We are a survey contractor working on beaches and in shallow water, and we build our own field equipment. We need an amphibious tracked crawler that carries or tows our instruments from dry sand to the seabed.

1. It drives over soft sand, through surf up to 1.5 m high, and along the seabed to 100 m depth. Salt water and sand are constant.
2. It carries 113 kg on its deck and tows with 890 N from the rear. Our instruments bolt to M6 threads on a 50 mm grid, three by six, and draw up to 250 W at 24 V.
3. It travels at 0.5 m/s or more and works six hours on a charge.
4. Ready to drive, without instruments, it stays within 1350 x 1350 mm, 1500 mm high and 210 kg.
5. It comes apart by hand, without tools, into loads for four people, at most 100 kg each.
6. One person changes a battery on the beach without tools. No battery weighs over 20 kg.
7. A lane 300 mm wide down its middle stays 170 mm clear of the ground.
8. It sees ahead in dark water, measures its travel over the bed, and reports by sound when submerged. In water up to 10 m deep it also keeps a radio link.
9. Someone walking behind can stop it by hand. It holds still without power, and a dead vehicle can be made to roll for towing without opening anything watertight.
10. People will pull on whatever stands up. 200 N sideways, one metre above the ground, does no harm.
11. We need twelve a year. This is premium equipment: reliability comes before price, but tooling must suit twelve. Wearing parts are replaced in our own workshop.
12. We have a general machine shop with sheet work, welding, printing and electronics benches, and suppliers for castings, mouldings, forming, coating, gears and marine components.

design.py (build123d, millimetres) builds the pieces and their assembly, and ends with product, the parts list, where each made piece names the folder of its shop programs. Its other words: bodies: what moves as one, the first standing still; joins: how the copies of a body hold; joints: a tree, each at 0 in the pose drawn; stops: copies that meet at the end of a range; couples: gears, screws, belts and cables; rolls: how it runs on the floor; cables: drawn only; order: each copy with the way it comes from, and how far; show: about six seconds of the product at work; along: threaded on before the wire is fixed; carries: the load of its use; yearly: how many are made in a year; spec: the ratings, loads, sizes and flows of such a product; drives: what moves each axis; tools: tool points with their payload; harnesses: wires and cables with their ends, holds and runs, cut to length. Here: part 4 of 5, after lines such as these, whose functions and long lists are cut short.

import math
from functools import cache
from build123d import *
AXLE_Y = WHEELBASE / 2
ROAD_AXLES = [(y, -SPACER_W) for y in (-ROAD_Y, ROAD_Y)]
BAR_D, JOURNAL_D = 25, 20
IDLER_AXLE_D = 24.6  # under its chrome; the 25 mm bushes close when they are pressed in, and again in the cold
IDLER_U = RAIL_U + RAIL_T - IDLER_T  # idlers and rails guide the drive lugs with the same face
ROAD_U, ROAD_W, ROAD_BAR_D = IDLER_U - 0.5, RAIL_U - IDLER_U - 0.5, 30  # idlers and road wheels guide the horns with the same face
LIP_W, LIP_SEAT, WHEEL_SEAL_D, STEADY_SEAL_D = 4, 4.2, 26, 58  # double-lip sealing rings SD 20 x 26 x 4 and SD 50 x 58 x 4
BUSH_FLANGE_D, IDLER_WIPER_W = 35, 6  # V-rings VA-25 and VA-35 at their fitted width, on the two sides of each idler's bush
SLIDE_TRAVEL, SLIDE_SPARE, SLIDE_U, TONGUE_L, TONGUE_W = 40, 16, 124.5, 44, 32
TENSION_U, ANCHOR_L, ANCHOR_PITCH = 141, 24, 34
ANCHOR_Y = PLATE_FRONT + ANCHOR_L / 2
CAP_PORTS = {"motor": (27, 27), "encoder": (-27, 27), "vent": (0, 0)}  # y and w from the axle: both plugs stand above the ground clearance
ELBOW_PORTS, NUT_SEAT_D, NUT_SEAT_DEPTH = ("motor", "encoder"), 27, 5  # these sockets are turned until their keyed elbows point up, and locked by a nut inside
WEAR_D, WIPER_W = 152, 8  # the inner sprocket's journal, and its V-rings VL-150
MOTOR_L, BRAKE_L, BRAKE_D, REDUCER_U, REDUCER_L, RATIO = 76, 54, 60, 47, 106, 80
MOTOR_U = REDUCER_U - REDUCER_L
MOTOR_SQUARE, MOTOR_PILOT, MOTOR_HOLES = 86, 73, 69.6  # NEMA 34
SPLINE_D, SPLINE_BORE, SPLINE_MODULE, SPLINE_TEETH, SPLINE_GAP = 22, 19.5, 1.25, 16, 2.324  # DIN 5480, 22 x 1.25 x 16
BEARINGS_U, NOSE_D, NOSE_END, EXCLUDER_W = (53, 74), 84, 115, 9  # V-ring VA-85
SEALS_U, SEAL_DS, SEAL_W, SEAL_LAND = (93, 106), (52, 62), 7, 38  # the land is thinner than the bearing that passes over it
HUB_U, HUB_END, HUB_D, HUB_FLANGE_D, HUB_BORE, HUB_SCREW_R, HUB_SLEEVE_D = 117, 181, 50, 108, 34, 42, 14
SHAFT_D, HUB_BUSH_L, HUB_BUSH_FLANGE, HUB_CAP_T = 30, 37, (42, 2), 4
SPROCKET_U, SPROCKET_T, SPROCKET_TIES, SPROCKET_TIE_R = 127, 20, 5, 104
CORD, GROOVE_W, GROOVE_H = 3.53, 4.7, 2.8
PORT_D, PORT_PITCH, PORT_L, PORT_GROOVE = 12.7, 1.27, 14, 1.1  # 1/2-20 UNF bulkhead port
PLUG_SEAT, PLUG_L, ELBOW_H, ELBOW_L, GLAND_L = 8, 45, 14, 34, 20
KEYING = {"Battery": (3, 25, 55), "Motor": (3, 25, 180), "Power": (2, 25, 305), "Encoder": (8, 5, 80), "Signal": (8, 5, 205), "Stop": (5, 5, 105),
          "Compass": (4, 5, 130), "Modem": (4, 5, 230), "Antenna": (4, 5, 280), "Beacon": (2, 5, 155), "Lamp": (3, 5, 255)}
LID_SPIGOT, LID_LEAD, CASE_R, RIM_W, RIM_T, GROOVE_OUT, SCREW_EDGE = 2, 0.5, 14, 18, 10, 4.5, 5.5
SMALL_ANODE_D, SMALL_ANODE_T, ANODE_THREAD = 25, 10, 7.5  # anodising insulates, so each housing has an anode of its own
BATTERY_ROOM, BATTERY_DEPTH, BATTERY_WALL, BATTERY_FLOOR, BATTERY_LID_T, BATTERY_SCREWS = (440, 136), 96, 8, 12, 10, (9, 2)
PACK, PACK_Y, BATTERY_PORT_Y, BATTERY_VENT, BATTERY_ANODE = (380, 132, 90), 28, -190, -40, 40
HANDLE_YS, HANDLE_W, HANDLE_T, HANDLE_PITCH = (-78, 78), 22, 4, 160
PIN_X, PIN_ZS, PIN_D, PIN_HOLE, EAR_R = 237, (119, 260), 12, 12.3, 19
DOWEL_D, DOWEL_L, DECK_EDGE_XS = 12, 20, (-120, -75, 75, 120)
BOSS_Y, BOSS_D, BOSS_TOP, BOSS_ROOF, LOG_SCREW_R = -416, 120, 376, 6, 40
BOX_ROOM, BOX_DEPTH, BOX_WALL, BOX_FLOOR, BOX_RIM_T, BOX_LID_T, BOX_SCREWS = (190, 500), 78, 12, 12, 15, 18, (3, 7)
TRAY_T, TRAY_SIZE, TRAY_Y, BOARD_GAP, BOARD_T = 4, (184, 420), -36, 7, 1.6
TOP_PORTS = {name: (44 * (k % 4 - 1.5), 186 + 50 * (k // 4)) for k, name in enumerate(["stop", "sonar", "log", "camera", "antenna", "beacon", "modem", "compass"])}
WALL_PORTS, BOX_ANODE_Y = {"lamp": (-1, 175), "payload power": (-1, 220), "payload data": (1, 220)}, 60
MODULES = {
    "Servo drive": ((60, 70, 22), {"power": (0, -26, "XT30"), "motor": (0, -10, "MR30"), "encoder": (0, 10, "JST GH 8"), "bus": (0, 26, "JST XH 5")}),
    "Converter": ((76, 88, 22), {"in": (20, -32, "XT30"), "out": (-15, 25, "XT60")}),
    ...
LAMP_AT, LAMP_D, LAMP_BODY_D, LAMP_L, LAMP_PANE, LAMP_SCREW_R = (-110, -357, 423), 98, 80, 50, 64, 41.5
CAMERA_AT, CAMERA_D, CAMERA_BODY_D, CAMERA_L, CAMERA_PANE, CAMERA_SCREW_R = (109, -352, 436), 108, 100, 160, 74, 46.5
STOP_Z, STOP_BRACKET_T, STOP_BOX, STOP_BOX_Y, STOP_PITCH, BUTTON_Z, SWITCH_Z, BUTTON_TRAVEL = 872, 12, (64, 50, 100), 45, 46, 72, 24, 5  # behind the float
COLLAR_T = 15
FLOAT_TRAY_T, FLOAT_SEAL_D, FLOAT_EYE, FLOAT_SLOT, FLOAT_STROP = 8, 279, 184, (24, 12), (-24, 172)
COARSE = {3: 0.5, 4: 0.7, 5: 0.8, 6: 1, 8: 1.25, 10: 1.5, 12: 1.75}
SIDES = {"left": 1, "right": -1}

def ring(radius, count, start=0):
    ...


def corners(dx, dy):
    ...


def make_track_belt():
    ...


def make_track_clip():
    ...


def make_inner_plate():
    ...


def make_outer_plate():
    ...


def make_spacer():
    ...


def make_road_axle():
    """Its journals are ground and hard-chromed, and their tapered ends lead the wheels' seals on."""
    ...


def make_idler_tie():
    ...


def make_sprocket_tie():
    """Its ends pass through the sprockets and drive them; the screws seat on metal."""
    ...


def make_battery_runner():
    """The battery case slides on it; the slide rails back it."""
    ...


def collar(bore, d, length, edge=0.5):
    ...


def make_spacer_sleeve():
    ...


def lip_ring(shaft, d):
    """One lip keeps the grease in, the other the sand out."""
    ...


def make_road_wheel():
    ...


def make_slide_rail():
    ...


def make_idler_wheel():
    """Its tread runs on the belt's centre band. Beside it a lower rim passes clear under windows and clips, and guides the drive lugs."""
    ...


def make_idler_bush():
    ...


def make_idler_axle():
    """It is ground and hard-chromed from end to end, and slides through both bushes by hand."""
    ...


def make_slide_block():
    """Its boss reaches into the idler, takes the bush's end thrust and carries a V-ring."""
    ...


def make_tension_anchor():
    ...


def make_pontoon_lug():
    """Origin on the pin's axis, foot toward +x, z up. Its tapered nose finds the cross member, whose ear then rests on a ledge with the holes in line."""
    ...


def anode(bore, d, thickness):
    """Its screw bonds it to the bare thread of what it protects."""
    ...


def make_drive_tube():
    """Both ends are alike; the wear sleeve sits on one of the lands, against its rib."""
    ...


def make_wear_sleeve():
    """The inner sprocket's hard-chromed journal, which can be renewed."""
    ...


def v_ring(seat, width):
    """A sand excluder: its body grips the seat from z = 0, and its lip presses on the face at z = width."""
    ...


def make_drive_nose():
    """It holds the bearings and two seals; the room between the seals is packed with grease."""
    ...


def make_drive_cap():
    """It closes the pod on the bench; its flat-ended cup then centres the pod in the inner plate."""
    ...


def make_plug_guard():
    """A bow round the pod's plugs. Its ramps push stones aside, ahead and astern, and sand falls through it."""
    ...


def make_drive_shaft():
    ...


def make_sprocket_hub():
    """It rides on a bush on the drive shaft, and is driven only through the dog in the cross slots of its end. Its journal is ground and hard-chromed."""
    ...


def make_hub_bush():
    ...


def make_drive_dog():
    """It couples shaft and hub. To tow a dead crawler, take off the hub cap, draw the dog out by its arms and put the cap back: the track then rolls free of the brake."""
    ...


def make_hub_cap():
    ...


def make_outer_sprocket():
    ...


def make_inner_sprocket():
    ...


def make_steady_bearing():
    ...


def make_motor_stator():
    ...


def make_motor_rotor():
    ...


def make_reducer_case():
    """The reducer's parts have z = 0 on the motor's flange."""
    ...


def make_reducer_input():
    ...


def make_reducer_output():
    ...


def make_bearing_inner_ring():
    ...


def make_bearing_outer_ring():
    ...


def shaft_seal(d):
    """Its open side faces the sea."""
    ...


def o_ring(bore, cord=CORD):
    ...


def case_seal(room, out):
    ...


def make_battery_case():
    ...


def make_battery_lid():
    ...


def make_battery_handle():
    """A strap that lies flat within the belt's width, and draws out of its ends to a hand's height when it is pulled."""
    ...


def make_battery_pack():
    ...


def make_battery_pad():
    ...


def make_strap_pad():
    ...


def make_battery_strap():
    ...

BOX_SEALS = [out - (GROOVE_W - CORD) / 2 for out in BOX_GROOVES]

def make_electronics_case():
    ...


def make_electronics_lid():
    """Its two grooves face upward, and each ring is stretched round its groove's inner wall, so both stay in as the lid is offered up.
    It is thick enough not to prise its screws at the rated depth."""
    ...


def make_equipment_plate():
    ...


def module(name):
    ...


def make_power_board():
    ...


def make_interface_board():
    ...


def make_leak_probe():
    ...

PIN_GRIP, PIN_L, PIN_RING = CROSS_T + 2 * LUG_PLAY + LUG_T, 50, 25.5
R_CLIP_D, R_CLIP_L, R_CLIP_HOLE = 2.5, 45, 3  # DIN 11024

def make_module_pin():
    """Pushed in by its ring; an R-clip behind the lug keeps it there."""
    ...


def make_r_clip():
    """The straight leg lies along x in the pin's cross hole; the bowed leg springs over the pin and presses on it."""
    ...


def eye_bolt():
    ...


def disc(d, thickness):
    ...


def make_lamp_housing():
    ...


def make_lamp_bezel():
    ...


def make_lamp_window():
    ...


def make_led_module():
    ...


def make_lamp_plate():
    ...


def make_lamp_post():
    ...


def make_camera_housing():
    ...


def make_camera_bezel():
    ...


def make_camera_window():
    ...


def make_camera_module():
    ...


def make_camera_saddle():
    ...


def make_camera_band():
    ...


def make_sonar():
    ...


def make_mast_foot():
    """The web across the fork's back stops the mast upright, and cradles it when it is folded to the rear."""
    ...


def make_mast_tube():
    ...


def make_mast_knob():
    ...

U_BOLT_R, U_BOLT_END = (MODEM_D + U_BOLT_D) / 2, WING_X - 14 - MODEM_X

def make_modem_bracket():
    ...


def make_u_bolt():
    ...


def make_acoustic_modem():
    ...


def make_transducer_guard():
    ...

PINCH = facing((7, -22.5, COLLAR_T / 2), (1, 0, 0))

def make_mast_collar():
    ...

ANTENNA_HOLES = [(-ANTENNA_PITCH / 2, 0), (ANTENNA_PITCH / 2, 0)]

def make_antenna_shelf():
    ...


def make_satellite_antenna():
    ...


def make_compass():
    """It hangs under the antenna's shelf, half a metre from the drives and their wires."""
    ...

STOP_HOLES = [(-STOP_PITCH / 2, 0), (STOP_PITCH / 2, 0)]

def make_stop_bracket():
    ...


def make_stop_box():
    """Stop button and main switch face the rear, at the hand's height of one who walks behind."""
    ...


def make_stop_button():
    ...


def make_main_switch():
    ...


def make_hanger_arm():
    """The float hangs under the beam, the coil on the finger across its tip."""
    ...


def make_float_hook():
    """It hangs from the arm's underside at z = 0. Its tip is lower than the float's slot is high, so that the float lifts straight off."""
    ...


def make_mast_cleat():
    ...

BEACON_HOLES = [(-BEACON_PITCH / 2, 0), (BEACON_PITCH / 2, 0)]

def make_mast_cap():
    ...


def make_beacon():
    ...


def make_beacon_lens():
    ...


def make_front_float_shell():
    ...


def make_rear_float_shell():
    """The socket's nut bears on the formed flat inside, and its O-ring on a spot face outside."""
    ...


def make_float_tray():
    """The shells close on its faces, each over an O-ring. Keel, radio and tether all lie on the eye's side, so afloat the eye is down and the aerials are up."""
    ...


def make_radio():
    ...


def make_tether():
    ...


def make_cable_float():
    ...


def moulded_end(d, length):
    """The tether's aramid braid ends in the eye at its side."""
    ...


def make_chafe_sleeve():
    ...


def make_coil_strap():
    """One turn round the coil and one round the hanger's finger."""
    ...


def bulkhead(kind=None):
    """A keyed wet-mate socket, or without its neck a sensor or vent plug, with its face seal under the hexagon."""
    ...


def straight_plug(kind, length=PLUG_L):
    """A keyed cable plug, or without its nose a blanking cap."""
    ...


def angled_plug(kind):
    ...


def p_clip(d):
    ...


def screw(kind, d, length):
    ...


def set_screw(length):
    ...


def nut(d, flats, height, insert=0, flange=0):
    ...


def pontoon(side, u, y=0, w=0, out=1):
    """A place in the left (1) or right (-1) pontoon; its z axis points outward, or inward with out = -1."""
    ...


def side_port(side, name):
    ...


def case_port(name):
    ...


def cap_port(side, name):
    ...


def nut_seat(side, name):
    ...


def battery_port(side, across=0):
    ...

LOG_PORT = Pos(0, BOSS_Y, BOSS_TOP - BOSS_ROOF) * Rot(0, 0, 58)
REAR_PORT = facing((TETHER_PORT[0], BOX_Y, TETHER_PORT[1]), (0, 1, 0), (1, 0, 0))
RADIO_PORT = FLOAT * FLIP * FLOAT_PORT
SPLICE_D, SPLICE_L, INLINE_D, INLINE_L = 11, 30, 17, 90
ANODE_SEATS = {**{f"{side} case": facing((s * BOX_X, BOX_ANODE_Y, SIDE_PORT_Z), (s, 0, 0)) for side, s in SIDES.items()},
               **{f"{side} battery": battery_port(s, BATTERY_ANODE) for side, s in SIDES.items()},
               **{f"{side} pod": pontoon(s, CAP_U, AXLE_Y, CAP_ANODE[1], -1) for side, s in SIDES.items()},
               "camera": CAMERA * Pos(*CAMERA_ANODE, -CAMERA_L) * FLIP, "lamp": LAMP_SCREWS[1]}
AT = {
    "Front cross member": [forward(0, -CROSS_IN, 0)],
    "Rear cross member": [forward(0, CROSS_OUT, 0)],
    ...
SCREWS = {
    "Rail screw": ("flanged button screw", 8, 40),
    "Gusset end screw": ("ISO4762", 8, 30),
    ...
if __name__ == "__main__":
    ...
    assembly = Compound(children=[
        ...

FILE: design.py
        *[at * eye_bolt() for at in AT["Tow eye"]],  # Tow eye
        *[at * eye_bolt() for at in AT["Tether eye"]],  # Tether eye
        *[at * make_module_pin() for at in AT["Module pin"]],  # Module pin
        *[at * make_r_clip() for at in AT["R clip"]],  # R clip

        *[at * make_electronics_case() for at in AT["Electronics case"]],  # Electronics case
        *[at * case_seal(BOX_ROOM, BOX_SEALS[0]) for at in AT["Electronics seal"]],  # Electronics seal
        *[at * case_seal(BOX_ROOM, BOX_SEALS[1]) for at in AT["Outer electronics seal"]],  # Outer electronics seal
        *[at * make_electronics_lid() for at in AT["Electronics lid"]],  # Electronics lid
        *[at * screw(*SCREWS["Electronics lid screw"]) for at in AT["Electronics lid screw"]],  # Electronics lid screw
        *[at * make_equipment_plate() for at in AT["Equipment plate"]],  # Equipment plate
        *[at * screw(*SCREWS["Equipment plate screw"]) for at in AT["Equipment plate screw"]],  # Equipment plate screw
        *[at * module("Servo drive") for at in AT["Servo drive"]],  # Servo drive
        *[at * module("Converter") for at in AT["Converter"]],  # Converter
        *[at * module("Navigation computer") for at in AT["Navigation computer"]],  # Navigation computer
        *[at * module("Ethernet switch") for at in AT["Ethernet switch"]],  # Ethernet switch
        *[at * module("Inertial unit") for at in AT["Inertial unit"]],  # Inertial unit
        *[at * screw(*SCREWS["Module screw"]) for at in AT["Module screw"]],  # Module screw
        *[at * collar(3.2, 6, BOARD_GAP, 0.2) for at in AT["Board spacer"]],  # Board spacer
        *[at * make_power_board() for at in AT["Power board"]],  # Power board
        *[at * make_interface_board() for at in AT["Interface board"]],  # Interface board
        *[at * screw(*SCREWS["Board screw"]) for at in AT["Board screw"]],  # Board screw
        *[at * make_leak_probe() for at in AT["Leak probe"]],  # Leak probe
        *[at * o_ring(13, 1.5) for at in AT["Port seal"]],  # Port seal
        *[at * bulkhead("Power") for at in AT["Power socket"]],  # Power socket
        *[at * bulkhead("Stop") for at in AT["Stop socket"]],  # Stop socket
        *[at * bulkhead("Compass") for at in AT["Compass socket"]],  # Compass socket
        *[at * bulkhead("Modem") for at in AT["Modem socket"]],  # Modem socket
        *[at * bulkhead("Antenna") for at in AT["Antenna socket"]],  # Antenna socket
        *[at * bulkhead("Beacon") for at in AT["Beacon socket"]],  # Beacon socket
        *[at * bulkhead("Lamp") for at in AT["Lamp socket"]],  # Lamp socket
        *[at * bulkhead("Signal") for at in AT["Signal socket"]],  # Signal socket
        *[at * bulkhead() for at in AT["Depth sensor"]],  # Depth sensor
        *[at * bulkhead() for at in AT["Vent plug"]],  # Vent plug
        *[at * anode(5.2, SMALL_ANODE_D, SMALL_ANODE_T) for at in AT["Housing anode"]],  # Housing anode
        *[at * screw(*SCREWS["Housing anode screw"]) for at in AT["Housing anode screw"]],  # Housing anode screw
        *[at * straight_plug("Stop") for at in AT["Stop plug"]],  # Stop plug
        *[at * straight_plug("Compass") for at in AT["Compass plug"]],  # Compass plug
        *[at * straight_plug("Modem") for at in AT["Modem plug"]],  # Modem plug
        *[at * straight_plug("Antenna") for at in AT["Antenna plug"]],  # Antenna plug
        *[at * straight_plug("Beacon") for at in AT["Beacon plug"]],  # Beacon plug
        *[at * straight_plug("Lamp") for at in AT["Lamp plug"]],  # Lamp plug
        *[at * straight_plug("Signal") for at in AT["Signal plug"]],  # Signal plug
        *[at * straight_plug(None, 30) for at in AT["Blanking plug"]],  # Blanking plug
        *[at * make_inner_plate() for at in AT["Inner plate"]],  # Inner plate
        *[at * make_outer_plate() for at in AT["Outer plate"]],  # Outer plate
        *[at * make_pontoon_lug() for at in AT["Pontoon lug"]],  # Pontoon lug
        *[at * screw(*SCREWS["Lug screw"]) for at in AT["Lug screw"]],  # Lug screw
        *[at * anode(6.6, 50, 19) for at in AT["Anode"]],  # Anode
        *[at * screw(*SCREWS["Anode screw"]) for at in AT["Anode screw"]],  # Anode screw
        *[at * make_spacer() for at in AT["Spacer"]],  # Spacer
        *[at * make_road_axle() for at in AT["Road axle"]],  # Road axle
        *[at * make_road_wheel() for at in AT["Road wheel"]],  # Road wheel
        *[at * lip_ring(JOURNAL_D, WHEEL_SEAL_D) for at in AT["Wheel seal"]],  # Wheel seal
        *[at * make_slide_rail() for at in AT["Slide rail"]],  # Slide rail
        *[at * make_spacer_sleeve() for at in AT["Spacer sleeve"]],  # Spacer sleeve
        *[at * make_battery_runner() for at in AT["Battery runner"]],  # Battery runner
        *[at * screw(*SCREWS["Frame screw"]) for at in AT["Frame screw"]],  # Frame screw
        *[at * make_idler_axle() for at in AT["Idler axle"]],  # Idler axle
        *[at * make_idler_wheel() for at in AT["Idler wheel"]],  # Idler wheel
        *[at * make_idler_bush() for at in AT["Idler bush"]],  # Idler bush
        *[at * v_ring(IDLER_AXLE_D, IDLER_WIPER_W) for at in AT["Axle wiper"]],  # Axle wiper
        *[at * v_ring(BUSH_FLANGE_D, IDLER_WIPER_W) for at in AT["Block wiper"]],  # Block wiper
        *[at * make_idler_tie() for at in AT["Idler tie"]],  # Idler tie
        *[at * screw(*SCREWS["Idler screw"]) for at in AT["Idler screw"]],  # Idler screw
        *[at * make_slide_block() for at in AT["Slide block"]],  # Slide block
        *[at * make_tension_anchor() for at in AT["Tension anchor"]],  # Tension anchor
        *[at * screw(*SCREWS["Anchor screw"]) for at in AT["Anchor screw"]],  # Anchor screw
        *[at * screw(*SCREWS["Tension screw"]) for at in AT["Tension screw"]],  # Tension screw
        *[at * nut(10, 16, 8.4, 3) for at in AT["Tension nut"]],  # Tension nut
        *[at * make_drive_tube() for at in AT["Drive tube"]],  # Drive tube
        *[at * make_wear_sleeve() for at in AT["Wear sleeve"]],  # Wear sleeve
        *[at * v_ring(WEAR_D, WIPER_W) for at in AT["Sprocket wiper"]],  # Sprocket wiper
        *[at * make_drive_nose() for at in AT["Drive nose"]],  # Drive nose
        *[at * make_drive_cap() for at in AT["Drive cap"]],  # Drive cap
        *[at * o_ring(116) for at in AT["Pod seal"]],  # Pod seal
        *[at * screw(*SCREWS["Drive nose screw"]) for at in AT["Drive nose screw"]],  # Drive nose screw
        *[at * screw(*SCREWS["Drive cap screw"]) for at in AT["Drive cap screw"]],  # Drive cap screw
        *[at * make_motor_stator() for at in AT["Motor stator"]],  # Motor stator
        *[at * make_motor_rotor() for at in AT["Motor rotor"]],  # Motor rotor
        *[at * screw(*SCREWS["Motor screw"]) for at in AT["Motor screw"]],  # Motor screw
        *[at * make_reducer_case() for at in AT["Reducer case"]],  # Reducer case
        *[at * make_reducer_input() for at in AT["Reducer input"]],  # Reducer input
        *[at * make_reducer_output() for at in AT["Reducer output"]],  # Reducer output
        *[at * screw(*SCREWS["Reducer screw"]) for at in AT["Reducer screw"]],  # Reducer screw
        *[at * make_drive_shaft() for at in AT["Drive shaft"]],  # Drive shaft
        *[at * make_bearing_inner_ring() for at in AT["Bearing inner ring"]],  # Bearing inner ring
        *[at * make_bearing_outer_ring() for at in AT["Bearing outer ring"]],  # Bearing outer ring
        *[at * shaft_seal(SEAL_DS[0]) for at in AT["Inner shaft seal"]],  # Inner shaft seal
        *[at * shaft_seal(SEAL_DS[1]) for at in AT["Outer shaft seal"]],  # Outer shaft seal
        *[at * v_ring(NOSE_D, EXCLUDER_W) for at in AT["Sand excluder"]],  # Sand excluder
        *[at * make_hub_bush() for at in AT["Hub bush"]],  # Hub bush
        *[at * make_drive_dog() for at in AT["Drive dog"]],  # Drive dog
        *[at * make_sprocket_hub() for at in AT["Sprocket hub"]],  # Sprocket hub
        *[at * make_hub_cap() for at in AT["Hub cap"]],  # Hub cap
        *[at * screw(*SCREWS["Hub cap screw"]) for at in AT["Hub cap screw"]],  # Hub cap screw
        *[at * make_outer_sprocket() for at in AT["Outer sprocket"]],  # Outer sprocket
        *[at * make_inner_sprocket() for at in AT["Inner sprocket"]],  # Inner sprocket
        *[at * collar(8.4, HUB_SLEEVE_D - 0.05, SPROCKET_T, 0.3) for at in AT["Hub sleeve"]],  # Hub sleeve
        *[at * screw(*SCREWS["Hub screw"]) for at in AT["Hub screw"]],  # Hub screw
        *[at * make_sprocket_tie() for at in AT["Sprocket tie"]],  # Sprocket tie
        *[at * screw(*SCREWS["Outer tie screw"]) for at in AT["Outer tie screw"]],  # Outer tie screw
        *[at * screw(*SCREWS["Inner tie screw"]) for at in AT["Inner tie screw"]],  # Inner tie screw
        *[at * make_steady_bearing() for at in AT["Steady bearing"]],  # Steady bearing
        *[at * lip_ring(HUB_D, STEADY_SEAL_D) for at in AT["Steady seal"]],  # Steady seal
        *[at * screw(*SCREWS["Steady screw"]) for at in AT["Steady screw"]],  # Steady screw
        *[at * bulkhead("Motor") for at in AT["Motor socket"]],  # Motor socket
        *[at * bulkhead("Encoder") for at in AT["Encoder socket"]],  # Encoder socket
        *[at * straight_plug("Motor") for at in AT["Motor plug"]],  # Motor plug
        *[at * straight_plug("Encoder") for at in AT["Encoder plug"]],  # Encoder plug
        *[at * angled_plug("Motor") for at in AT["Angled motor plug"]],  # Angled motor plug
        *[at * angled_plug("Encoder") for at in AT["Angled encoder plug"]],  # Angled encoder plug
        *[at * angled_plug("Signal") for at in AT["Angled signal plug"]],  # Angled signal plug
        *[at * make_plug_guard() for at in AT["Plug guard"]],  # Plug guard
        *[at * screw(*SCREWS["Guard screw"]) for at in AT["Guard screw"]],  # Guard screw
        *[at * p_clip(8) for at in AT["Large cable clip"]],  # Large cable clip
        *[at * p_clip(6) for at in AT["Small cable clip"]],  # Small cable clip
        *[at * screw(*SCREWS["Clip screw"]) for at in AT["Clip screw"]],  # Clip screw
        *[at * make_track_belt() for at in AT["Track belt"]],  # Track belt
        *[at * make_track_clip() for at in AT["Track clip"]],  # Track clip
        *[at * make_battery_case() for at in AT["Battery case"]],  # Battery case
        *[at * make_battery_pack() for at in AT["Battery pack"]],  # Battery pack
        *[at * make_battery_pad() for at in AT["Battery pad"]],  # Battery pad
        *[at * case_seal(BATTERY_ROOM, GROOVE_OUT) for at in AT["Battery seal"]],  # Battery seal
        *[at * make_battery_lid() for at in AT["Battery lid"]],  # Battery lid
        *[at * screw(*SCREWS["Battery lid screw"]) for at in AT["Battery lid screw"]],  # Battery lid screw
        *[at * make_battery_handle() for at in AT["Battery handle"]],  # Battery handle
        *[at * screw(*SCREWS["Handle screw"]) for at in AT["Handle screw"]],  # Handle screw
        *[at * bulkhead("Battery") for at in AT["Battery socket"]],  # Battery socket
        *[at * straight_plug("Battery") for at in AT["Battery plug"]],  # Battery plug
        *[at * make_battery_strap() for at in AT["Battery strap"]],  # Battery strap
        *[at * make_strap_pad() for at in AT["Strap pad"]],  # Strap pad
        *[at * screw(*SCREWS["Strap screw"]) for at in AT["Strap screw"]],  # Strap screw
        *[at * make_lamp_post() for at in AT["Lamp post"]],  # Lamp post
        *[at * screw(*SCREWS["Lamp post screw"]) for at in AT["Lamp post screw"]],  # Lamp post screw
        *[at * make_lamp_plate() for at in AT["Lamp plate"]],  # Lamp plate
        *[at * screw(*SCREWS["Lamp plate screw"]) for at in AT["Lamp plate screw"]],  # Lamp plate screw
        *[at * make_lamp_housing() for at in AT["Lamp housing"]],  # Lamp housing
        *[at * screw(*SCREWS["Lamp housing screw"]) for at in AT["Lamp housing screw"]],  # Lamp housing screw
        *[at * screw(*SCREWS["Lamp anode screw"]) for at in AT["Lamp anode screw"]],  # Lamp anode screw
        *[at * make_led_module() for at in AT["LED module"]],  # LED module
        *[at * disc(11, 2.5) for at in AT["LED emitter"]],  # LED emitter
        *[at * make_lamp_window() for at in AT["Lamp window"]],  # Lamp window
        *[at * o_ring(LAMP_PANE - 1) for at in AT["Lamp seal"]],  # Lamp seal
        *[at * make_lamp_bezel() for at in AT["Lamp bezel"]],  # Lamp bezel
        *[at * make_camera_saddle() for at in AT["Camera saddle"]],  # Camera saddle
        *[at * screw(*SCREWS["Saddle screw"]) for at in AT["Saddle screw"]],  # Saddle screw
        *[at * make_camera_housing() for at in AT["Camera housing"]],  # Camera housing
        *[at * make_camera_band() for at in AT["Camera band"]],  # Camera band
        *[at * make_camera_module() for at in AT["Camera module"]],  # Camera module
        *[at * make_camera_window() for at in AT["Camera window"]],  # Camera window
        *[at * o_ring(CAMERA_PANE - 1) for at in AT["Camera seal"]],  # Camera seal
        *[at * make_camera_bezel() for at in AT["Camera bezel"]],  # Camera bezel
        *[at * screw(*SCREWS["Bezel screw"]) for at in AT["Bezel screw"]],  # Bezel screw
        *[at * bulkhead("Signal") for at in AT["Unit socket"]],  # Unit socket
        *[at * make_sonar() for at in AT["Sonar"]],  # Sonar
        *[at * screw(*SCREWS["Sonar screw"]) for at in AT["Sonar screw"]],  # Sonar screw
        *[at * make_mast_foot() for at in AT["Mast foot"]],  # Mast foot
        *[at * screw(*SCREWS["Mast foot screw"]) for at in AT["Mast foot screw"]],  # Mast foot screw
        *[at * make_mast_tube() for at in AT["Mast tube"]],  # Mast tube
        *[at * screw(*SCREWS["Mast bolt"]) for at in AT["Mast bolt"]],  # Mast bolt
        *[at * nut(8, 13, 6.8, 2.4) for at in AT["Mast nut"]],  # Mast nut
        *[at * make_mast_knob() for at in AT["Mast knob"]],  # Mast knob
        *[at * make_mast_collar() for at in AT["Mast collar"]],  # Mast collar
        *[at * screw(*SCREWS["Collar screw"]) for at in AT["Collar screw"]],  # Collar screw
        *[at * make_modem_bracket() for at in AT["Modem bracket"]],  # Modem bracket
        *[at * set_screw(10) for at in AT["Set screw"]],  # Set screw
        *[at * set_screw(6) for at in AT["Masthead set screw"]],  # Masthead set screw
        *[at * make_acoustic_modem() for at in AT["Acoustic modem"]],  # Acoustic modem
        *[at * make_transducer_guard() for at in AT["Transducer guard"]],  # Transducer guard
        *[at * make_u_bolt() for at in AT["U bolt"]],  # U bolt
        *[at * nut(8, 13, 6.8, 2.4) for at in AT["U bolt nut"]],  # U bolt nut
        *[at * make_antenna_shelf() for at in AT["Antenna shelf"]],  # Antenna shelf
        *[at * screw(*SCREWS["Shelf screw"]) for at in AT["Shelf screw"]],  # Shelf screw
        *[at * make_satellite_antenna() for at in AT["Satellite antenna"]],  # Satellite antenna
        *[at * screw(*SCREWS["Antenna screw"]) for at in AT["Antenna screw"]],  # Antenna screw
        *[at * make_compass() for at in AT["Compass"]],  # Compass
        *[at * screw(*SCREWS["Compass screw"]) for at in AT["Compass screw"]],  # Compass screw
        *[at * make_stop_bracket() for at in AT["Stop bracket"]],  # Stop bracket
        *[at * make_stop_box() for at in AT["Stop box"]],  # Stop box
        *[at * make_stop_button() for at in AT["Stop button"]],  # Stop button
        *[at * make_main_switch() for at in AT["Main switch"]],  # Main switch
        *[at * screw(*SCREWS["Stop box screw"]) for at in AT["Stop box screw"]],  # Stop box screw
        *[at * make_hanger_arm() for at in AT["Hanger arm"]],  # Hanger arm
        *[at * make_float_hook() for at in AT["Float hook"]],  # Float hook
        *[at * nut(6, 10, 5.2) for at in AT["Hook nut"]],  # Hook nut
        *[at * make_mast_cleat() for at in AT["Mast cleat"]],  # Mast cleat
        *[at * make_mast_cap() for at in AT["Mast cap"]],  # Mast cap
        *[at * make_beacon() for at in AT["Beacon"]],  # Beacon
        *[at * make_beacon_lens() for at in AT["Beacon lens"]],  # Beacon lens
        *[at * screw(*SCREWS["Beacon screw"]) for at in AT["Beacon screw"]],  # Beacon screw
        *[at * make_float_tray() for at in AT["Float tray"]],  # Float tray
        *[at * o_ring(FLOAT_SEAL_D) for at in AT["Float seal"]],  # Float seal
        *[at * make_front_float_shell() for at in AT["Front float shell"]],  # Front float shell
        *[at * make_rear_float_shell() for at in AT["Rear float shell"]],  # Rear float shell
        *[at * screw(*SCREWS["Float screw"]) for at in AT["Float screw"]],  # Float screw
        *[at * nut(4, 7, 4.2, 1.8, 10) for at in AT["Float nut"]],  # Float nut
        *[at * make_radio() for at in AT["Radio"]],  # Radio
        *[at * screw(*SCREWS["Radio screw"]) for at in AT["Radio screw"]],  # Radio screw
        *[at * nut(PORT_D, 19, 6) for at in AT["Socket nut"]],  # Socket nut
        *[at * make_tether() for at in AT["Tether"]],  # Tether
        *[at * moulded_end(SPLICE_D, SPLICE_L) for at in AT["Tether splice"]],  # Tether splice
        *[at * make_chafe_sleeve() for at in AT["Chafe sleeve"]],  # Chafe sleeve
        *[at * moulded_end(INLINE_D, INLINE_L) for at in AT["Tether connector"]],  # Tether connector
        *[at * make_cable_float() for at in AT["Cable float"]],  # Cable float
        *[at * make_coil_strap() for at in AT["Coil strap"]],  # Coil strap
    ])


# ======== The product

ALU, STEEL = "aluminium 6061-T6", "stainless steel 316"
BLACK, BRIGHT, PLASTIC, RUBBER, ORANGE = "black anodised", "stainless steel", "black plastic", "black rubber", "#f4611a plastic"
TRACK = "snowmobile track belt 381 x 2688, 64 mm pitch, with steel clips"
MOTOR = "brushless servo motor NEMA 34, 48 V 630 W, 2 N m, 3000 rpm, with encoder and spring-applied brake 24 V 10 W, 2.4 N m"
REDUCER = f"planetary reducer size 90, {RATIO} to 1, 120 N m, 192 N m peak, splined shaft DIN 5480 W{SPLINE_D}"
BEARING = "ball bearing 6008-2RS, 40 x 68 x 15"
LED = "LED module with three emitters and driver, 24 V 12 W"
MODEM = "acoustic modem with guard and moulded lead, 24 V 10 W, 300 m"
BEACON = "submersible LED strobe beacon with moulded lead, 24 V 2 W"
TETHER = "floating Ethernet tether cable 8 mm x 12 m, aramid braid 1.5 kN, with moulded eye ends and cable floats"
STOP_STATION = "submersible control station with moulded lead: latching emergency stop button, 2 NC contacts 24 V 3 A, and main switch, 300 m"
# Screws go in with thread lock. Those that are undone in service, or touch ASA, have a nylon patch; the rest have lock nuts, or close a window and are greased.
LOCKED = " with thread lock"
LOCKING = {**dict.fromkeys(["Tension screw", "Strap screw", "Antenna screw", "Hub cap screw", "Guard screw", "Electronics lid screw", "Battery lid screw"], " with nylon patch"),
           **dict.fromkeys(["Mast bolt", "Float screw", "Bezel screw"], "")}


def made(material, finish):
    return {"material": material, "finish": finish}


def thread(male, d, z0, z1, pitch=None, at=(0, 0)):
    return {"male": male, "d": d, "pitch": pitch or COARSE[d], "from": [*at, z0], "to": [*at, z1]}


def cross_thread(d, x0, x1, y, z):
    return {"male": False, "d": d, "pitch": COARSE[d], "from": [x0, y, z], "to": [x1, y, z]}


def tapped(points, d, z0, z1):
    return [thread(False, d, z0, z1, at=point) for point in points]


def unit(name, material, finish, grams, *threads):
    return {"bought": name, "material": material, "finish": finish, "grams": grams, **({"threads": list(threads)} if threads else {})}


def standard(name):
    return {"bought": name, "material": STEEL, "finish": BRIGHT}


def plug(name):
    return unit(name + ", with locking sleeve", "acetal (POM)", RUBBER, 25, thread(False, 16, 0, 17, 1.5))


def bought_screw(piece):
    kind, d, length = SCREWS[piece]
    name = f"{kind} M{d}x{length}" + LOCKING.get(piece, LOCKED)
    return standard(name) if kind.startswith("ISO") else unit(name + ", A4", STEEL, BRIGHT, round(0.008 * screw(kind, d, length).volume), thread(True, d, 0, -length))


PORT_THREAD = thread(True, PORT_D, 0, -PORT_L, PORT_PITCH)
NECK_THREAD = thread(True, 16, PLUG_SEAT, PLUG_SEAT + 16, 1.5)
RATINGS = {kind: f"{pins} pins, {600 if amps > 5 else 300} V {amps} A, keyed at {angle} degrees" for kind, (pins, amps, angle) in KEYING.items()}
SOCKETS = {f"{kind} socket": unit(f"wet-mate bulkhead connector, {rating}", STEEL, BRIGHT, 45, PORT_THREAD, NECK_THREAD) for kind, rating in RATINGS.items()}
PLUGS = {**{f"{kind} plug": plug(f"wet-mate cable plug, {rating}") for kind, rating in RATINGS.items() if kind != "Power"},  # the payload brings its own
         **{f"Angled {kind.lower()} plug": plug(f"wet-mate angled cable plug, {RATINGS[kind]}") for kind in ("Motor", "Encoder", "Signal")}}
EYE_BOLT = unit(f"eye bolt M10{LOCKED}, A4", STEEL, BRIGHT, 110, thread(True, 10, 0, -17))

PIECES = {
    "Front cross member": made(ALU, BLACK),
    "Rear cross member": made(ALU, BLACK),
    "Chassis rail": made(ALU, BLACK),
    "Rail dowel": unit(f"hollow dowel {DOWEL_D} x 8.4 x {DOWEL_L}, A4", STEEL, BRIGHT, 9),
    "Mast gusset": made(ALU, BLACK),
    "Deck": made(ALU, "anodised aluminium"),
    "Lead clamp": unit("two-part cable clamp for 6 mm", "PP", "grey plastic", 13),
    "Nose": made("PA12", "#26272b plastic"),
    "Nose insert": {"bought": "INSERT M6x12"},
    "Doppler log": unit("Doppler velocity log, 24 V 4 W, Ethernet, 300 m", "acetal (POM)", PLASTIC, 1300, *tapped(ring(LOG_SCREW_R, 3, 90), 5, 0, -12), thread(False, PORT_D, 0, -16, PORT_PITCH)),
    "Tow eye": EYE_BOLT,
    "Tether eye": EYE_BOLT,
    "Module pin": unit(f"clevis pin with ring handle, {PIN_D} x {PIN_GRIP:.0f} grip, stainless", STEEL, BRIGHT, 68),
    "R clip": {**unit(f"R-clip {R_CLIP_D} mm, for 9 to 13 mm pin, DIN11024, stainless A2", "stainless spring steel 301", BRIGHT, 4.1), "flexible": True},
    "Electronics case": made(ALU, BLACK),
    "Electronics seal": unit("O-ring 430 x 3.53, NBR 70", "rubber NBR", RUBBER, 17),
    "Outer electronics seal": unit("O-ring 443 x 3.53, NBR 70", "rubber NBR", RUBBER, 17),
    "Electronics lid": made(ALU, BLACK),
    "Equipment plate": made(ALU, "aluminium"),
    "Servo drive": unit("brushless servo drive module, 20 to 80 V, 15 A, 30 A peak, 24 V logic supply, safe torque off, brake output, encoder and leak inputs, RS-485", ALU, "#2f4f8f paint", 190),
    "Converter": unit("isolated DC-DC converter module, 36 to 75 V in, 24 V 600 W out", ALU, "aluminium", 320),
    "Navigation computer": unit("embedded navigation computer, 24 V 12 W, conduction cooled", ALU, "dark grey paint", 260),
    "Ethernet switch": unit("embedded Ethernet switch, 6 ports with fused 24 V feed, 3 W", ALU, "grey paint", 110),
    "Inertial unit": unit("inertial measurement unit, gyros and accelerometers, 5 V 1 W", ALU, "#b3261e paint", 50),
    "Board spacer": unit(f"nylon spacer sleeve 3.2 x 6 x {BOARD_GAP}", "PA6", "white plastic", 0.2),
    "Power board": made("FR4", "green plastic"),
    "Interface board": made("FR4", "green plastic"),
    "Leak probe": unit("self-adhesive leak probe, 5 V", "PA6", "white plastic", 1),
    "Port seal": {"bought": "ORING 13x1.5", "material": "rubber NBR"},
    **SOCKETS,
    "Depth sensor": unit("bulkhead pressure sensor, 20 bar, 5 V, analogue", STEEL, BRIGHT, 35, PORT_THREAD),
    "Vent plug": unit("vacuum test and pressure relief vent plug", STEEL, BRIGHT, 30, PORT_THREAD),
    "Housing anode": unit(f"zinc anode {SMALL_ANODE_D} x {SMALL_ANODE_T}", "zinc", "dark grey", 30),
    **PLUGS,
    "Blanking plug": plug("wet-mate blanking cap"),
    "Inner plate": made(ALU, BLACK),
    "Outer plate": made(ALU, BLACK),
    "Pontoon lug": made(ALU, BLACK),
    "Anode": unit("zinc anode 50 x 19", "zinc", "dark grey", 230),
    "Spacer": made(ALU, BLACK),
    "Road axle": made(STEEL, BRIGHT),
    "Road wheel": made("acetal (POM)", PLASTIC),
    "Wheel seal": unit(f"double-lip sealing ring SD {JOURNAL_D} x {WHEEL_SEAL_D} x {LIP_W}, polyurethane", "TPU", RUBBER, 0.8),
    "Slide rail": made("HDPE", PLASTIC),
    "Spacer sleeve": made("acetal (POM)", PLASTIC),
    "Battery runner": made("acetal (POM)", PLASTIC),
    "Idler axle": {**made(STEEL, BRIGHT), "threads": [cross_thread(10, -12, 12, 0, s * TENSION_U) for s in (-1, 1)]},
    "Idler wheel": made("HDPE", "#303234 plastic"),
    "Idler bush": unit("flanged plain bush 25 x 28 x 30, flange 35, plastic", "acetal (POM)", "dark grey plastic", 6),
    "Axle wiper": unit("V-ring seal VA-25, NBR", "rubber NBR", RUBBER, 4),
    "Block wiper": unit("V-ring seal VA-35, NBR", "rubber NBR", RUBBER, 6),
    "Idler tie": made(ALU, BLACK),
    "Slide block": made("acetal (POM)", PLASTIC),
    "Tension anchor": made(ALU, BLACK),
    "Tension nut": standard("ISO7040 M10"),
    "Drive tube": made(ALU, BLACK),
    "Wear sleeve": made(STEEL, "chrome"),
    "Sprocket wiper": unit("V-ring seal VL-150, NBR", "rubber NBR", RUBBER, 20),
    "Drive nose": made(ALU, BLACK),
    "Drive cap": made(ALU, BLACK),
    "Pod seal": {"bought": "ORING 116x3.53", "material": "rubber NBR"},
    "Motor stator": unit(MOTOR, "steel", "black paint", 1700),
    "Motor rotor": unit(MOTOR, "steel", "steel", 900),
    "Reducer case": unit(REDUCER, "steel", "steel", 2200, *tapped(corners(MOTOR_HOLES, MOTOR_HOLES), 5, 0, 12)),
    "Reducer input": unit(REDUCER, "steel", "steel", 250),
    "Reducer output": unit(REDUCER, "steel", "steel", 950),
    "Drive shaft": made(STEEL, BRIGHT),
    "Bearing inner ring": unit(BEARING, "bearing steel 100Cr6", "steel", 80),
    "Bearing outer ring": unit(BEARING, "bearing steel 100Cr6", "steel", 110),
    **{f"{name} shaft seal": unit(f"rotary pressure shaft seal {SEAL_LAND} x {d} x {SEAL_W}, PTFE lip in a stainless case, 25 bar", "PTFE", "dark grey plastic", 30) for name, d in zip(("Inner", "Outer"), SEAL_DS)},
    "Sand excluder": unit("V-ring seal VA-85, NBR", "rubber NBR", RUBBER, 12),
    "Hub bush": unit(f"flanged plain bush {SHAFT_D} x {HUB_BORE} x {HUB_BUSH_L}, flange {HUB_BUSH_FLANGE[0]}, plastic", "acetal (POM)", "dark grey plastic", 12),
    "Drive dog": made(STEEL, BRIGHT),
    "Sprocket hub": made(STEEL, BRIGHT),
    "Hub sleeve": unit(f"spacer sleeve 8.4 x {HUB_SLEEVE_D} x {SPROCKET_T}, A4", STEEL, BRIGHT, 15),
    "Hub cap": made(STEEL, BRIGHT),
    "Outer sprocket": made("acetal (POM)", PLASTIC),
    "Inner sprocket": made("acetal (POM)", PLASTIC),
    "Sprocket tie": made(ALU, BLACK),
    "Steady bearing": made("acetal (POM)", PLASTIC),
    "Steady seal": unit(f"double-lip sealing ring SD {HUB_D} x {STEADY_SEAL_D} x {LIP_W}, polyurethane", "TPU", RUBBER, 2.4),
    "Plug guard": made("aluminium 5052-H32", BLACK),
    "Large cable clip": unit("P-clip 8 mm, black nylon, M5", "PA6", PLASTIC, 2),
    "Small cable clip": unit("P-clip 6 mm, black nylon, M5", "PA6", PLASTIC, 2),
    "Track belt": unit(TRACK, "rubber", "#333335 rubber", 11500),
    "Track clip": unit(TRACK, "stainless steel 304", BRIGHT, 13),
    "Battery case": made(ALU, BLACK),
    "Battery pack": unit("lithium-ion battery pack 15S8P of 21700 cells, 54 V 48 Ah, with protection board, soft-start output switched by a wake input, thermistor and 25 A fuse", "PVC", "#2a5db0 plastic", 10000),
    "Battery pad": made("foam", "dark grey foam"),
    "Battery seal": unit("O-ring 365 x 3.53, NBR 70", "rubber NBR", RUBBER, 14),
    "Battery lid": made(ALU, BLACK),
    "Battery handle": unit(f"pull-out strap handle, {HANDLE_PITCH} centres, 40 kg, rubber on a stainless core", "rubber EPDM", RUBBER, 45),
    "Battery strap": made("aluminium 5052-H32", "#55565a anodised"),
    "Strap pad": made("foam", "dark grey foam"),
    "Lamp post": made(ALU, BLACK),
    "Lamp plate": made(ALU, BLACK),
    "Lamp housing": made(ALU, BLACK),
    "LED module": unit(LED, ALU, "grey paint", 25),
    "LED emitter": unit(LED, "PC", "#e8d95a plastic", 0.3),
    "Lamp window": made("acrylic", "clear"),
    "Lamp seal": {"bought": f"ORING {LAMP_PANE - 1}x{CORD}", "material": "rubber NBR"},
    "Lamp bezel": made(ALU, BLACK),
    "Camera saddle": made(ALU, BLACK),
    "Camera housing": made(ALU, BLACK),
    "Camera band": {**unit("heavy cable tie 9 x 450, black", "PA6", PLASTIC, 7), "flexible": True},
    "Camera module": unit("Ethernet camera module with lens, 24 V 4 W", ALU, "dark grey paint", 180),
    "Camera window": made("acrylic", "clear"),
    "Camera seal": {"bought": f"ORING {CAMERA_PANE - 1}x{CORD}", "material": "rubber NBR"},
    "Camera bezel": made(ALU, BLACK),
    "Unit socket": SOCKETS["Signal socket"],
    "Sonar": unit("scanning sonar head with moulded lead, 24 V 8 W, Ethernet, 300 m", ALU, "#d5d9de paint", 1100),
    "Mast foot": made(ALU, BLACK),
    "Mast tube": made(ALU, BLACK),
    "Mast nut": standard("ISO7040 M8"),
    "Mast knob": unit("star knob 40 with stainless stud M8 x 20 and nylon patch", "PA6-GF30", PLASTIC, 30, thread(True, 8, 0, -20)),
    "Mast collar": unit("clamping shaft collar 35 x 56 x 15", ALU, "aluminium", 60, cross_thread(6, -1, -16, PINCH.position.Y, COLLAR_T / 2)),
    "Modem bracket": made(ALU, BLACK),
    "Set screw": standard("ISO4026 M6x10" + LOCKED),
    "Masthead set screw": standard("ISO4026 M6x6" + LOCKED),
    "Acoustic modem": unit(MODEM, "acetal (POM)", PLASTIC, 1900),
    "Transducer guard": unit(MODEM, STEEL, BRIGHT, 70),
    "U bolt": unit("U-bolt pipe clamp M8 for 82 mm, A4", STEEL, BRIGHT, 108, *({**cross_thread(8, U_BOLT_END, U_BOLT_END + 35, s * U_BOLT_R, 0), "male": True} for s in (-1, 1))),
    "U bolt nut": standard("ISO7040 M8"),
    "Antenna shelf": made(ALU, BLACK),
    "Satellite antenna": unit("submersible GNSS receiver and antenna with moulded lead, 24 V 2 W", "ASA", PLASTIC, 600, *tapped(ANTENNA_HOLES, 5, 0, 10)),
    "Compass": unit("submersible three-axis compass with moulded lead, 5 V 0.2 W, 300 m", "acetal (POM)", PLASTIC, 45),
    "Stop bracket": made(ALU, BLACK),
    "Stop box": unit(STOP_STATION, "acetal (POM)", "#e8c21a plastic", 480, *tapped(STOP_HOLES, 5, 0, 10)),
    "Stop button": unit(STOP_STATION, "acetal (POM)", "#c0281e plastic", 35),
    "Main switch": unit(STOP_STATION, "acetal (POM)", PLASTIC, 20),
    "Hanger arm": made(ALU, BLACK),
    "Float hook": made(STEEL, BRIGHT),
    "Hook nut": standard("ISO4032 M6" + LOCKED),
    "Mast cleat": made(ALU, "anodised aluminium"),
    "Mast cap": made(ALU, BLACK),
    "Beacon": unit(BEACON, ALU, BLACK, 150, *tapped(BEACON_HOLES, 5, 0, 10)),
    "Beacon lens": unit(BEACON, "PC", "clear", 35),
    "Float tray": made(ALU, "anodised aluminium"),
    "Float seal": unit(f"O-ring {FLOAT_SEAL_D} x {CORD}, EPDM 50", "rubber EPDM", RUBBER, 10),
    "Front float shell": made("ASA", ORANGE),
    "Rear float shell": made("ASA", ORANGE),
    "Float nut": unit("flanged lock nut M4, A4", STEEL, BRIGHT, 1.6, thread(False, 4, 0, 6)),
    "Radio": unit("2.4 GHz Ethernet radio with two aerials, 24 V 8 W", ALU, "grey paint", 220),
    "Socket nut": unit("bulkhead nut 1/2-20 UNF", STEEL, BRIGHT, 9, thread(False, PORT_D, 0, 6, PORT_PITCH)),
    "Tether": {**unit(TETHER, "TPU", "#6fe82a plastic", 580), "flexible": True},
    "Tether splice": unit(TETHER, "TPU", RUBBER, 4),
    "Chafe sleeve": unit(TETHER, "TPU", RUBBER, 4),
    "Tether connector": unit(TETHER, "TPU", RUBBER, 25),
    "Cable float": unit(TETHER, "foam", "#2f62c9 plastic", 12),
    "Coil strap": {**unit("hook-and-loop strap 34 wide", "fabric", "black fabric", 12), "flexible": True},
    **{name: bought_screw(name) for name in SCREWS},
}


def every(*names):
    return [f"{name}-{k + 1}" for name in names for k in range(len(AT[name]))]


def share(name, index, parts=2):
    """One of so many equal shares of a piece's copies: the left pontoon's come first, and in each pontoon the inner side's."""
    count = len(AT[name]) // parts
    return every(name)[index * count:(index + 1) * count]


def place_of(copy):
    name, _, number = copy.rpartition("-")
    return AT[name][int(number) - 1]


def copy_at(place, *names):
    return next(f"{name}-{k + 1}" for name in names for k, at in enumerate(AT[name]) if (at.position - place.position).length < 0.1)


def socket_at(port):
    return copy_at(port, *SOCKETS, "Unit socket", "Depth sensor", "Vent plug")


def plug_at(port):
    return copy_at(port * Pos(0, 0, PLUG_SEAT), *PLUGS, "Blanking plug")


def put(copies, way=None, travel=60):
    copies = [copies] if isinstance(copies, str) else copies
    return {"put": copies, "from": list(way), "travel": travel} if way else {"put": copies}


def fit(copies, travel=45):
    """Steps that bring screws, sockets and plugs in along their own axes."""
    ways = {}
    for copy in [copies] if isinstance(copies, str) else copies:
        ways.setdefault(tuple(round(v, 4) + 0 for v in place_of(copy).z_axis.direction), []).append(copy)
    return [put(group, axis, travel) for axis, group in ways.items()]


def sealed(*sockets):
    return [*fit([copy_at(place_of(socket) * Pos(0, 0, PORT_GROOVE / 2), "Port seal") for socket in sockets]), *fit(sockets)]


def protected(name):
    """Steps that fit a housing's anode."""
    seat = ANODE_SEATS[name]
    return [*fit(copy_at(seat, "Housing anode"), 20), *fit(copy_at(seat * Pos(0, 0, SMALL_ANODE_T), "Housing anode screw", "Lamp anode screw"), 35)]


def aside(name, steps, way=None, travel=60):
    return [{"group": name, "steps": steps}, put("@" + name, way, travel)]


ABOVE, BELOW, FRONT, REAR, LEFT = (0, 0, 1), (0, 0, -1), (0, -1, 0), (0, 1, 0), (1, 0, 0)
BODIES, JOINTS, COUPLES, STOPS, DRIVES, JOINS, PONTOON_STEPS = {"chassis": ["Deck-1"]}, [], [], [], [], [], []

for index, (side, sign) in enumerate(SIDES.items()):
    own = lambda *names: [copy for name in names for copy in share(name, index)]
    one = lambda name: own(name)[0]
    inner = lambda *names: [copy for name in names for copy in share(name, 2 * index, 4)]
    outer = lambda *names: [copy for name in names for copy in share(name, 2 * index + 1, 4)]
    outside, inside = (sign, 0, 0), (-sign, 0, 0)

    def hinge(name, copies, u, y, w=0, on="chassis", axis=LEFT, **more):
        BODIES[f"{side} {name}"] = copies
        JOINTS.append({"name": f"{side} {name}", "type": "hinge", "on": on, "moves": f"{side} {name}", "at": list(pontoon(sign, u, y, w).position), "axis": axis, **more})

    # Motor, reducer, shaft, dog, hub and sprockets; the belt turns idler and road wheels
    hinge("drive", own("Drive shaft", "Reducer output", "Bearing inner ring", "Drive dog", "Hub bush", "Sprocket hub", "Hub cap", "Hub cap screw", "Outer sprocket",
                       "Inner sprocket", "Hub sleeve", "Hub screw", "Sprocket tie", "Outer tie screw", "Inner tie screw"), 0, AXLE_Y)
    hinge("rotor", own("Motor rotor", "Reducer input"), MOTOR_U, AXLE_Y)
    COUPLES.append({"follows": f"{side} rotor", "drive": f"{side} drive", "ratio": RATIO, "between": own("Reducer input", "Reducer output"), "unit": True})
    DRIVES.append({"joint": f"{side} drive", "by": own("Motor stator", "Motor rotor"), "rated": 120, "peak": 192, "speed": 225, "brake": True})

    BODIES[f"{side} tensioner"] = own("Idler axle", "Slide block", "Axle wiper", "Block wiper")
    JOINTS.append({"name": f"{side} tensioner", "type": "slide", "on": "chassis", "moves": f"{side} tensioner", "at": list(pontoon(sign, 0, -AXLE_Y).position), "axis": REAR, "range": [0, SLIDE_TRAVEL]})
    hinge("outer tension screw", outer("Tension screw", "Tension nut"), TENSION_U, ANCHOR_Y, axis=FRONT, range=[0, 360 * SLIDE_TRAVEL / COARSE[10]])
    hinge("inner tension screw", inner("Tension screw", "Tension nut"), -TENSION_U, ANCHOR_Y, axis=FRONT)
    COUPLES.append({"follows": f"{side} tensioner", "drive": f"{side} outer tension screw", "ratio": COARSE[10] / 360, "between": [one("Idler axle"), *outer("Tension screw")]})
    COUPLES.append({"follows": f"{side} inner tension screw", "drive": f"{side} tensioner", "ratio": 360 / COARSE[10], "between": [*inner("Tension screw"), one("Idler axle")]})
    STOPS.append({"joint": f"{side} tensioner", "at": SLIDE_TRAVEL, "between": [*outer("Slide block"), one("Outer plate")]})
    hinge("idler", own("Idler wheel", "Idler bush", "Idler tie", "Idler screw"), 0, -AXLE_Y, on=f"{side} tensioner")
    COUPLES.append({"follows": f"{side} idler", "drive": f"{side} drive", "between": [*outer("Idler wheel"), one("Outer sprocket")], "belt": one("Track belt")})
    wheels = []
    for k, wheel in enumerate(own("Road wheel")):
        seals = own("Wheel seal")[2 * k:2 * k + 2]
        JOINS += [[seal, wheel, "press"] for seal in seals]
        wheels.append(aside(f"{side} sealed wheel {k + 1}", [put(wheel), *fit(seals, 10)], outside, 110))
        hinge(f"road wheel {k + 1}", [wheel, *seals], (IDLER_U + ROAD_W / 2) * (1 if k > 1 else -1), *ROAD_AXLES[k % 2])
        COUPLES.append({"follows": f"{side} road wheel {k + 1}", "drive": f"{side} drive", "between": [wheel, one("Outer sprocket")], "belt": one("Track belt")})

    JOINS += [*([seal, one("Drive nose"), "press"] for seal in own("Inner shaft seal", "Outer shaft seal", "Sand excluder")),
              *([wiper, one("Wear sleeve"), "press"] for wiper in own("Sprocket wiper")),
              *([wiper, one("Idler axle"), "press"] for wiper in own("Axle wiper")), *([wiper, block, "press"] for wiper, block in zip(own("Block wiper"), own("Slide block"))),
              *([seal, one("Steady bearing"), "press"] for seal in own("Steady seal")), [one("Hub bush"), one("Sprocket hub"), "press"],
              [one("Wear sleeve"), one("Drive tube"), "glue"],  # retaining compound, which also keeps the sea out of the joint
              [f"Leak probe-{index + 2}", one("Drive cap"), "glue"],
              *([bearing, one("Drive shaft"), "press"] for bearing in own("Bearing inner ring")),
              *([bush, wheel, "press"] for bush, wheel in zip(own("Idler bush"), own("Idler wheel"))),
              *([pad, strap, "glue"] for pad, strap in zip(own("Strap pad"), own("Battery strap"))), [one("Battery pad"), one("Battery pack"), "glue"],  # self-adhesive
              [one("Battery pack"), one("Battery case"), "glue"]]

    shaft = [put(one("Drive shaft")), put(inner("Bearing inner ring", "Bearing outer ring"), inside, 30), put(outer("Bearing inner ring", "Bearing outer ring"), outside, 90)]
    cap = [put(one("Drive cap")), put(inner("Pod seal"), outside, 30), *sealed(*(socket_at(cap_port(sign, name)) for name in CAP_PORTS)),
           *fit([copy_at(nut_seat(sign, name), "Socket nut") for name in ELBOW_PORTS], 80), put(f"Leak probe-{index + 2}", outside, 80), *protected(f"{side} pod")]
    pod = [put(one("Drive nose")), *aside(f"{side} shaft", shaft, inside, 130), put(one("Inner shaft seal"), outside, 85), put(one("Outer shaft seal"), outside, 70), put(one("Sand excluder"), outside, 70),
           put(own("Reducer case", "Reducer input", "Reducer output"), inside), *fit(own("Reducer screw"), 30),
           put(own("Motor stator", "Motor rotor"), inside), *fit(own("Motor screw"), 25), put(outer("Pod seal"), inside, 270), put(one("Drive tube"), inside, 270), *fit(own("Drive nose screw")),
           put(one("Wear sleeve"), inside, 80), *aside(f"{side} cap", cap, inside, 70),
           *aside(f"{side} hub", [put(one("Sprocket hub")), put(one("Hub bush"), inside)], outside, 70),
           put(one("Outer sprocket"), outside), *fit(own("Hub sleeve")), *fit(own("Hub screw")), put(own("Sprocket tie"), inside), *fit(own("Outer tie screw")),
           put(outer("Sprocket wiper"), inside, 100), put(one("Inner sprocket"), inside, 90), *fit(own("Inner tie screw")), put(inner("Sprocket wiper"), inside, 70)]
    idler = [put(inner("Idler wheel")), put(own("Idler tie"), outside), put(outer("Idler wheel"), outside), *fit(own("Idler screw", "Idler bush")),
             put(own("Axle wiper"), FRONT, 180), put(one("Idler axle"), outside, 320)]
    for name, half, out, back in (("inner", inner, inside, outside), ("outer", outer, outside, inside)):
        idler += aside(f"{side} {name} block", [put(half("Slide block")), put(half("Block wiper"), back, 15)], out, 70)
    battery = [put(one("Battery case")), *sealed(socket_at(battery_port(sign)), socket_at(battery_port(sign, BATTERY_VENT))), *protected(f"{side} battery"),
               put(one("Battery pack"), outside, 110), put(one("Battery pad"), outside), put(one("Battery seal"), outside), put(one("Battery lid"), outside), *fit(own("Battery lid screw")),
               *fit(own("Battery handle")), *fit(own("Handle screw")), *fit(plug_at(battery_port(sign)))]
    straps = [step for k, (strap, pad) in enumerate(zip(own("Battery strap"), own("Strap pad"))) for step in aside(f"{side} strap {k + 1}", [put(strap), put(pad, inside)], outside)]
    PONTOON_STEPS += aside(f"{side} pontoon", [
        put(one("Inner plate")), put(own("Pontoon lug", "Anode"), inside), *fit(own("Lug screw", "Anode screw")), put(inner("Tension anchor"), outside), *fit(inner("Anchor screw")),
        put(inner("Spacer sleeve"), outside), put(inner("Slide rail"), outside), *wheels[0], *wheels[1], put(own("Spacer", "Road axle"), outside, 110), *fit(inner("Frame screw")),
        *wheels[2], *wheels[3], put(outer("Slide rail"), outside, 70), put(outer("Spacer sleeve"), outside), put(own("Battery runner"), outside, 320),
        *aside(f"{side} pod", pod, outside, 370), *fit(own("Drive cap screw")), *aside(f"{side} idler set", idler, outside, 340),
        *aside(f"{side} outer side", [put(one("Outer plate")), put(outer("Tension anchor"), inside), *fit(outer("Anchor screw"))], outside), *fit(outer("Frame screw")),
        *aside(f"{side} steady", [put(one("Steady bearing")), *fit(own("Steady seal"), 10)], outside), *fit(own("Steady screw")),
        put(one("Drive dog"), outside), put(one("Hub cap"), outside), *fit(own("Hub cap screw")), put(own("Tension nut"), ABOVE, 40), *fit(own("Tension screw"), 135),
        put(own("Track belt", "Track clip"), outside, 420),  # the belt is worked on by hand with the idler slid back, and then tensioned
        *aside(f"{side} battery", battery, outside, 180), *straps, *fit(own("Strap screw")),
        *fit(own("Angled motor plug", "Angled encoder plug"), 25), put(one("Plug guard"), inside, 100), *fit(own("Guard screw"), 20),
        *fit([f"Large cable clip-{index + 1}", one("Small cable clip")], 20), *fit(own("Clip screw"), 20)], outside, 120)

for name, kind, span in (("Stop button", "slide", [0, BUTTON_TRAVEL]), ("Main switch", "hinge", [-90, 0])):
    BODIES[name.lower()] = every(name)
    JOINTS.append({"name": name.lower(), "type": kind, "on": "chassis", "moves": name.lower(), "at": list(AT[name][0].position), "axis": FRONT, "range": span, "holds_by": every(name, "Stop box")})

JOINS += [*([insert, "Nose-1", "press"] for insert in every("Nose insert")),  # knurled, and set with heat
          *([clip, pin, "clamp"] for clip, pin in zip(every("R clip"), every("Module pin"))),
          *([collar_, "Mast tube-1", "clamp"] for collar_ in every("Mast collar")), *([bolt, "Acoustic modem-1", "clamp"] for bolt in every("U bolt")),
          *([f"Camera band-{k}", held, "tie"] for k in (1, 2) for held in ("Camera housing-1", f"Camera saddle-{k}")),
          ["Leak probe-1", "Electronics case-1", "glue"],  # self-adhesive
          ["LED module-1", "Lamp housing-1", "glue"], ["Camera module-1", "Camera housing-1", "glue"],  # heat-conducting silicone
          *([emitter, "LED module-1", "glue"] for emitter in every("LED emitter")),  # soldered on by the module's maker
          ["Float tray-1", "Float hook-1", "linked"],  # it hangs on an open hook, and is lifted off before a dive
          ["Coil strap-1", "Hanger arm-1", "tie"], ["Coil strap-1", "Tether-1", "tie"]]


def port_steps(name, port, modules, screws):
    return [put(f"{name} housing-1"), *sealed(socket_at(port)), put(every(*modules), FRONT, 90), put(f"{name} window-1", FRONT), put(f"{name} seal-1", FRONT), put(f"{name} bezel-1", FRONT), *fit(screws)]


CASE_SOCKETS = [*map(case_port, (*TOP_PORTS, *WALL_PORTS)), REAR_PORT, *(side_port(s, name) for s in SIDES.values() for name in ("battery", "motor", "encoder"))]
ELECTRONICS_STEPS = [
    put("Electronics case-1"), put("Equipment plate-1", BELOW, 90), *fit(every("Equipment plate screw")), put(every(*MODULES), BELOW, 90), *fit(every("Module screw")),
    put(every("Board spacer"), BELOW, 90), put(every("Power board", "Interface board"), BELOW, 90), *fit(every("Board screw")), *fit("Leak probe-1", 10),
    *sealed(*map(socket_at, CASE_SOCKETS), "Depth sensor-1"), *sealed("Vent plug-1"),
    *aside("lid", [put("Electronics lid-1"), put(every("Electronics seal", "Outer electronics seal"), ABOVE)], BELOW), *fit(every("Electronics lid screw")),
    *protected("left case"), *protected("right case")]
NOSE_STEPS = [put("Nose-1"), *fit(every("Nose insert")), put("Doppler log-1", BELOW, 140), *fit(every("Log screw")),
              *sealed(socket_at(LOG_PORT))]  # the log comes with this socket fitted and wired
DECK_STEPS = [put("Deck-1"), put(every("Lamp post", "Camera saddle", "Mast foot"), ABOVE), put("Mast gusset-1", BELOW), *fit(every("Lamp post screw", "Saddle screw", "Mast foot screw"))]
MAST_STEPS = [
    put("Mast tube-1"), put("Modem bracket-2", BELOW, 430), put("Mast collar-3", BELOW, 400), put("Mast collar-2", BELOW, 300), put("Antenna shelf-1", BELOW, 290), put("Modem bracket-1", BELOW, 280),
    put("Mast collar-1", BELOW, 240), *fit(every("Shelf screw"), 25), put("Stop bracket-1", ABOVE, 430), put("Mast collar-4", ABOVE, 160), put("Hanger arm-1", ABOVE, 150), put("Mast cleat-1", ABOVE),
    *aside("masthead", [put("Mast cap-1"), put(every("Beacon", "Beacon lens"), ABOVE), *fit(every("Beacon screw"), 30)], ABOVE), *fit(every("Set screw", "Masthead set screw", "Collar screw"), 30),
    put("Satellite antenna-1", ABOVE, 20), *fit(every("Antenna screw")), put("Compass-1", BELOW), *fit(every("Compass screw")),
    put(every("Stop box", "Stop button", "Main switch"), ABOVE, 30), *fit(every("Stop box screw"), 25),
    put(every("Acoustic modem", "Transducer guard"), LEFT), put(every("U bolt"), LEFT, 130), *fit(every("U bolt nut"), 16)]
FLOAT_STEPS = [
    put("Float tray-1"), put("Radio-1", FRONT), *fit(every("Radio screw")), *fit(every("Float seal")),
    *aside("rear shell", [put("Rear float shell-1"), *sealed(socket_at(RADIO_PORT)), *fit("Socket nut-1", 20)], REAR), put("Front float shell-1", FRONT), *fit(every("Float screw")), *fit(every("Float nut"), 12),
    *fit(plug_at(RADIO_PORT), 25)]
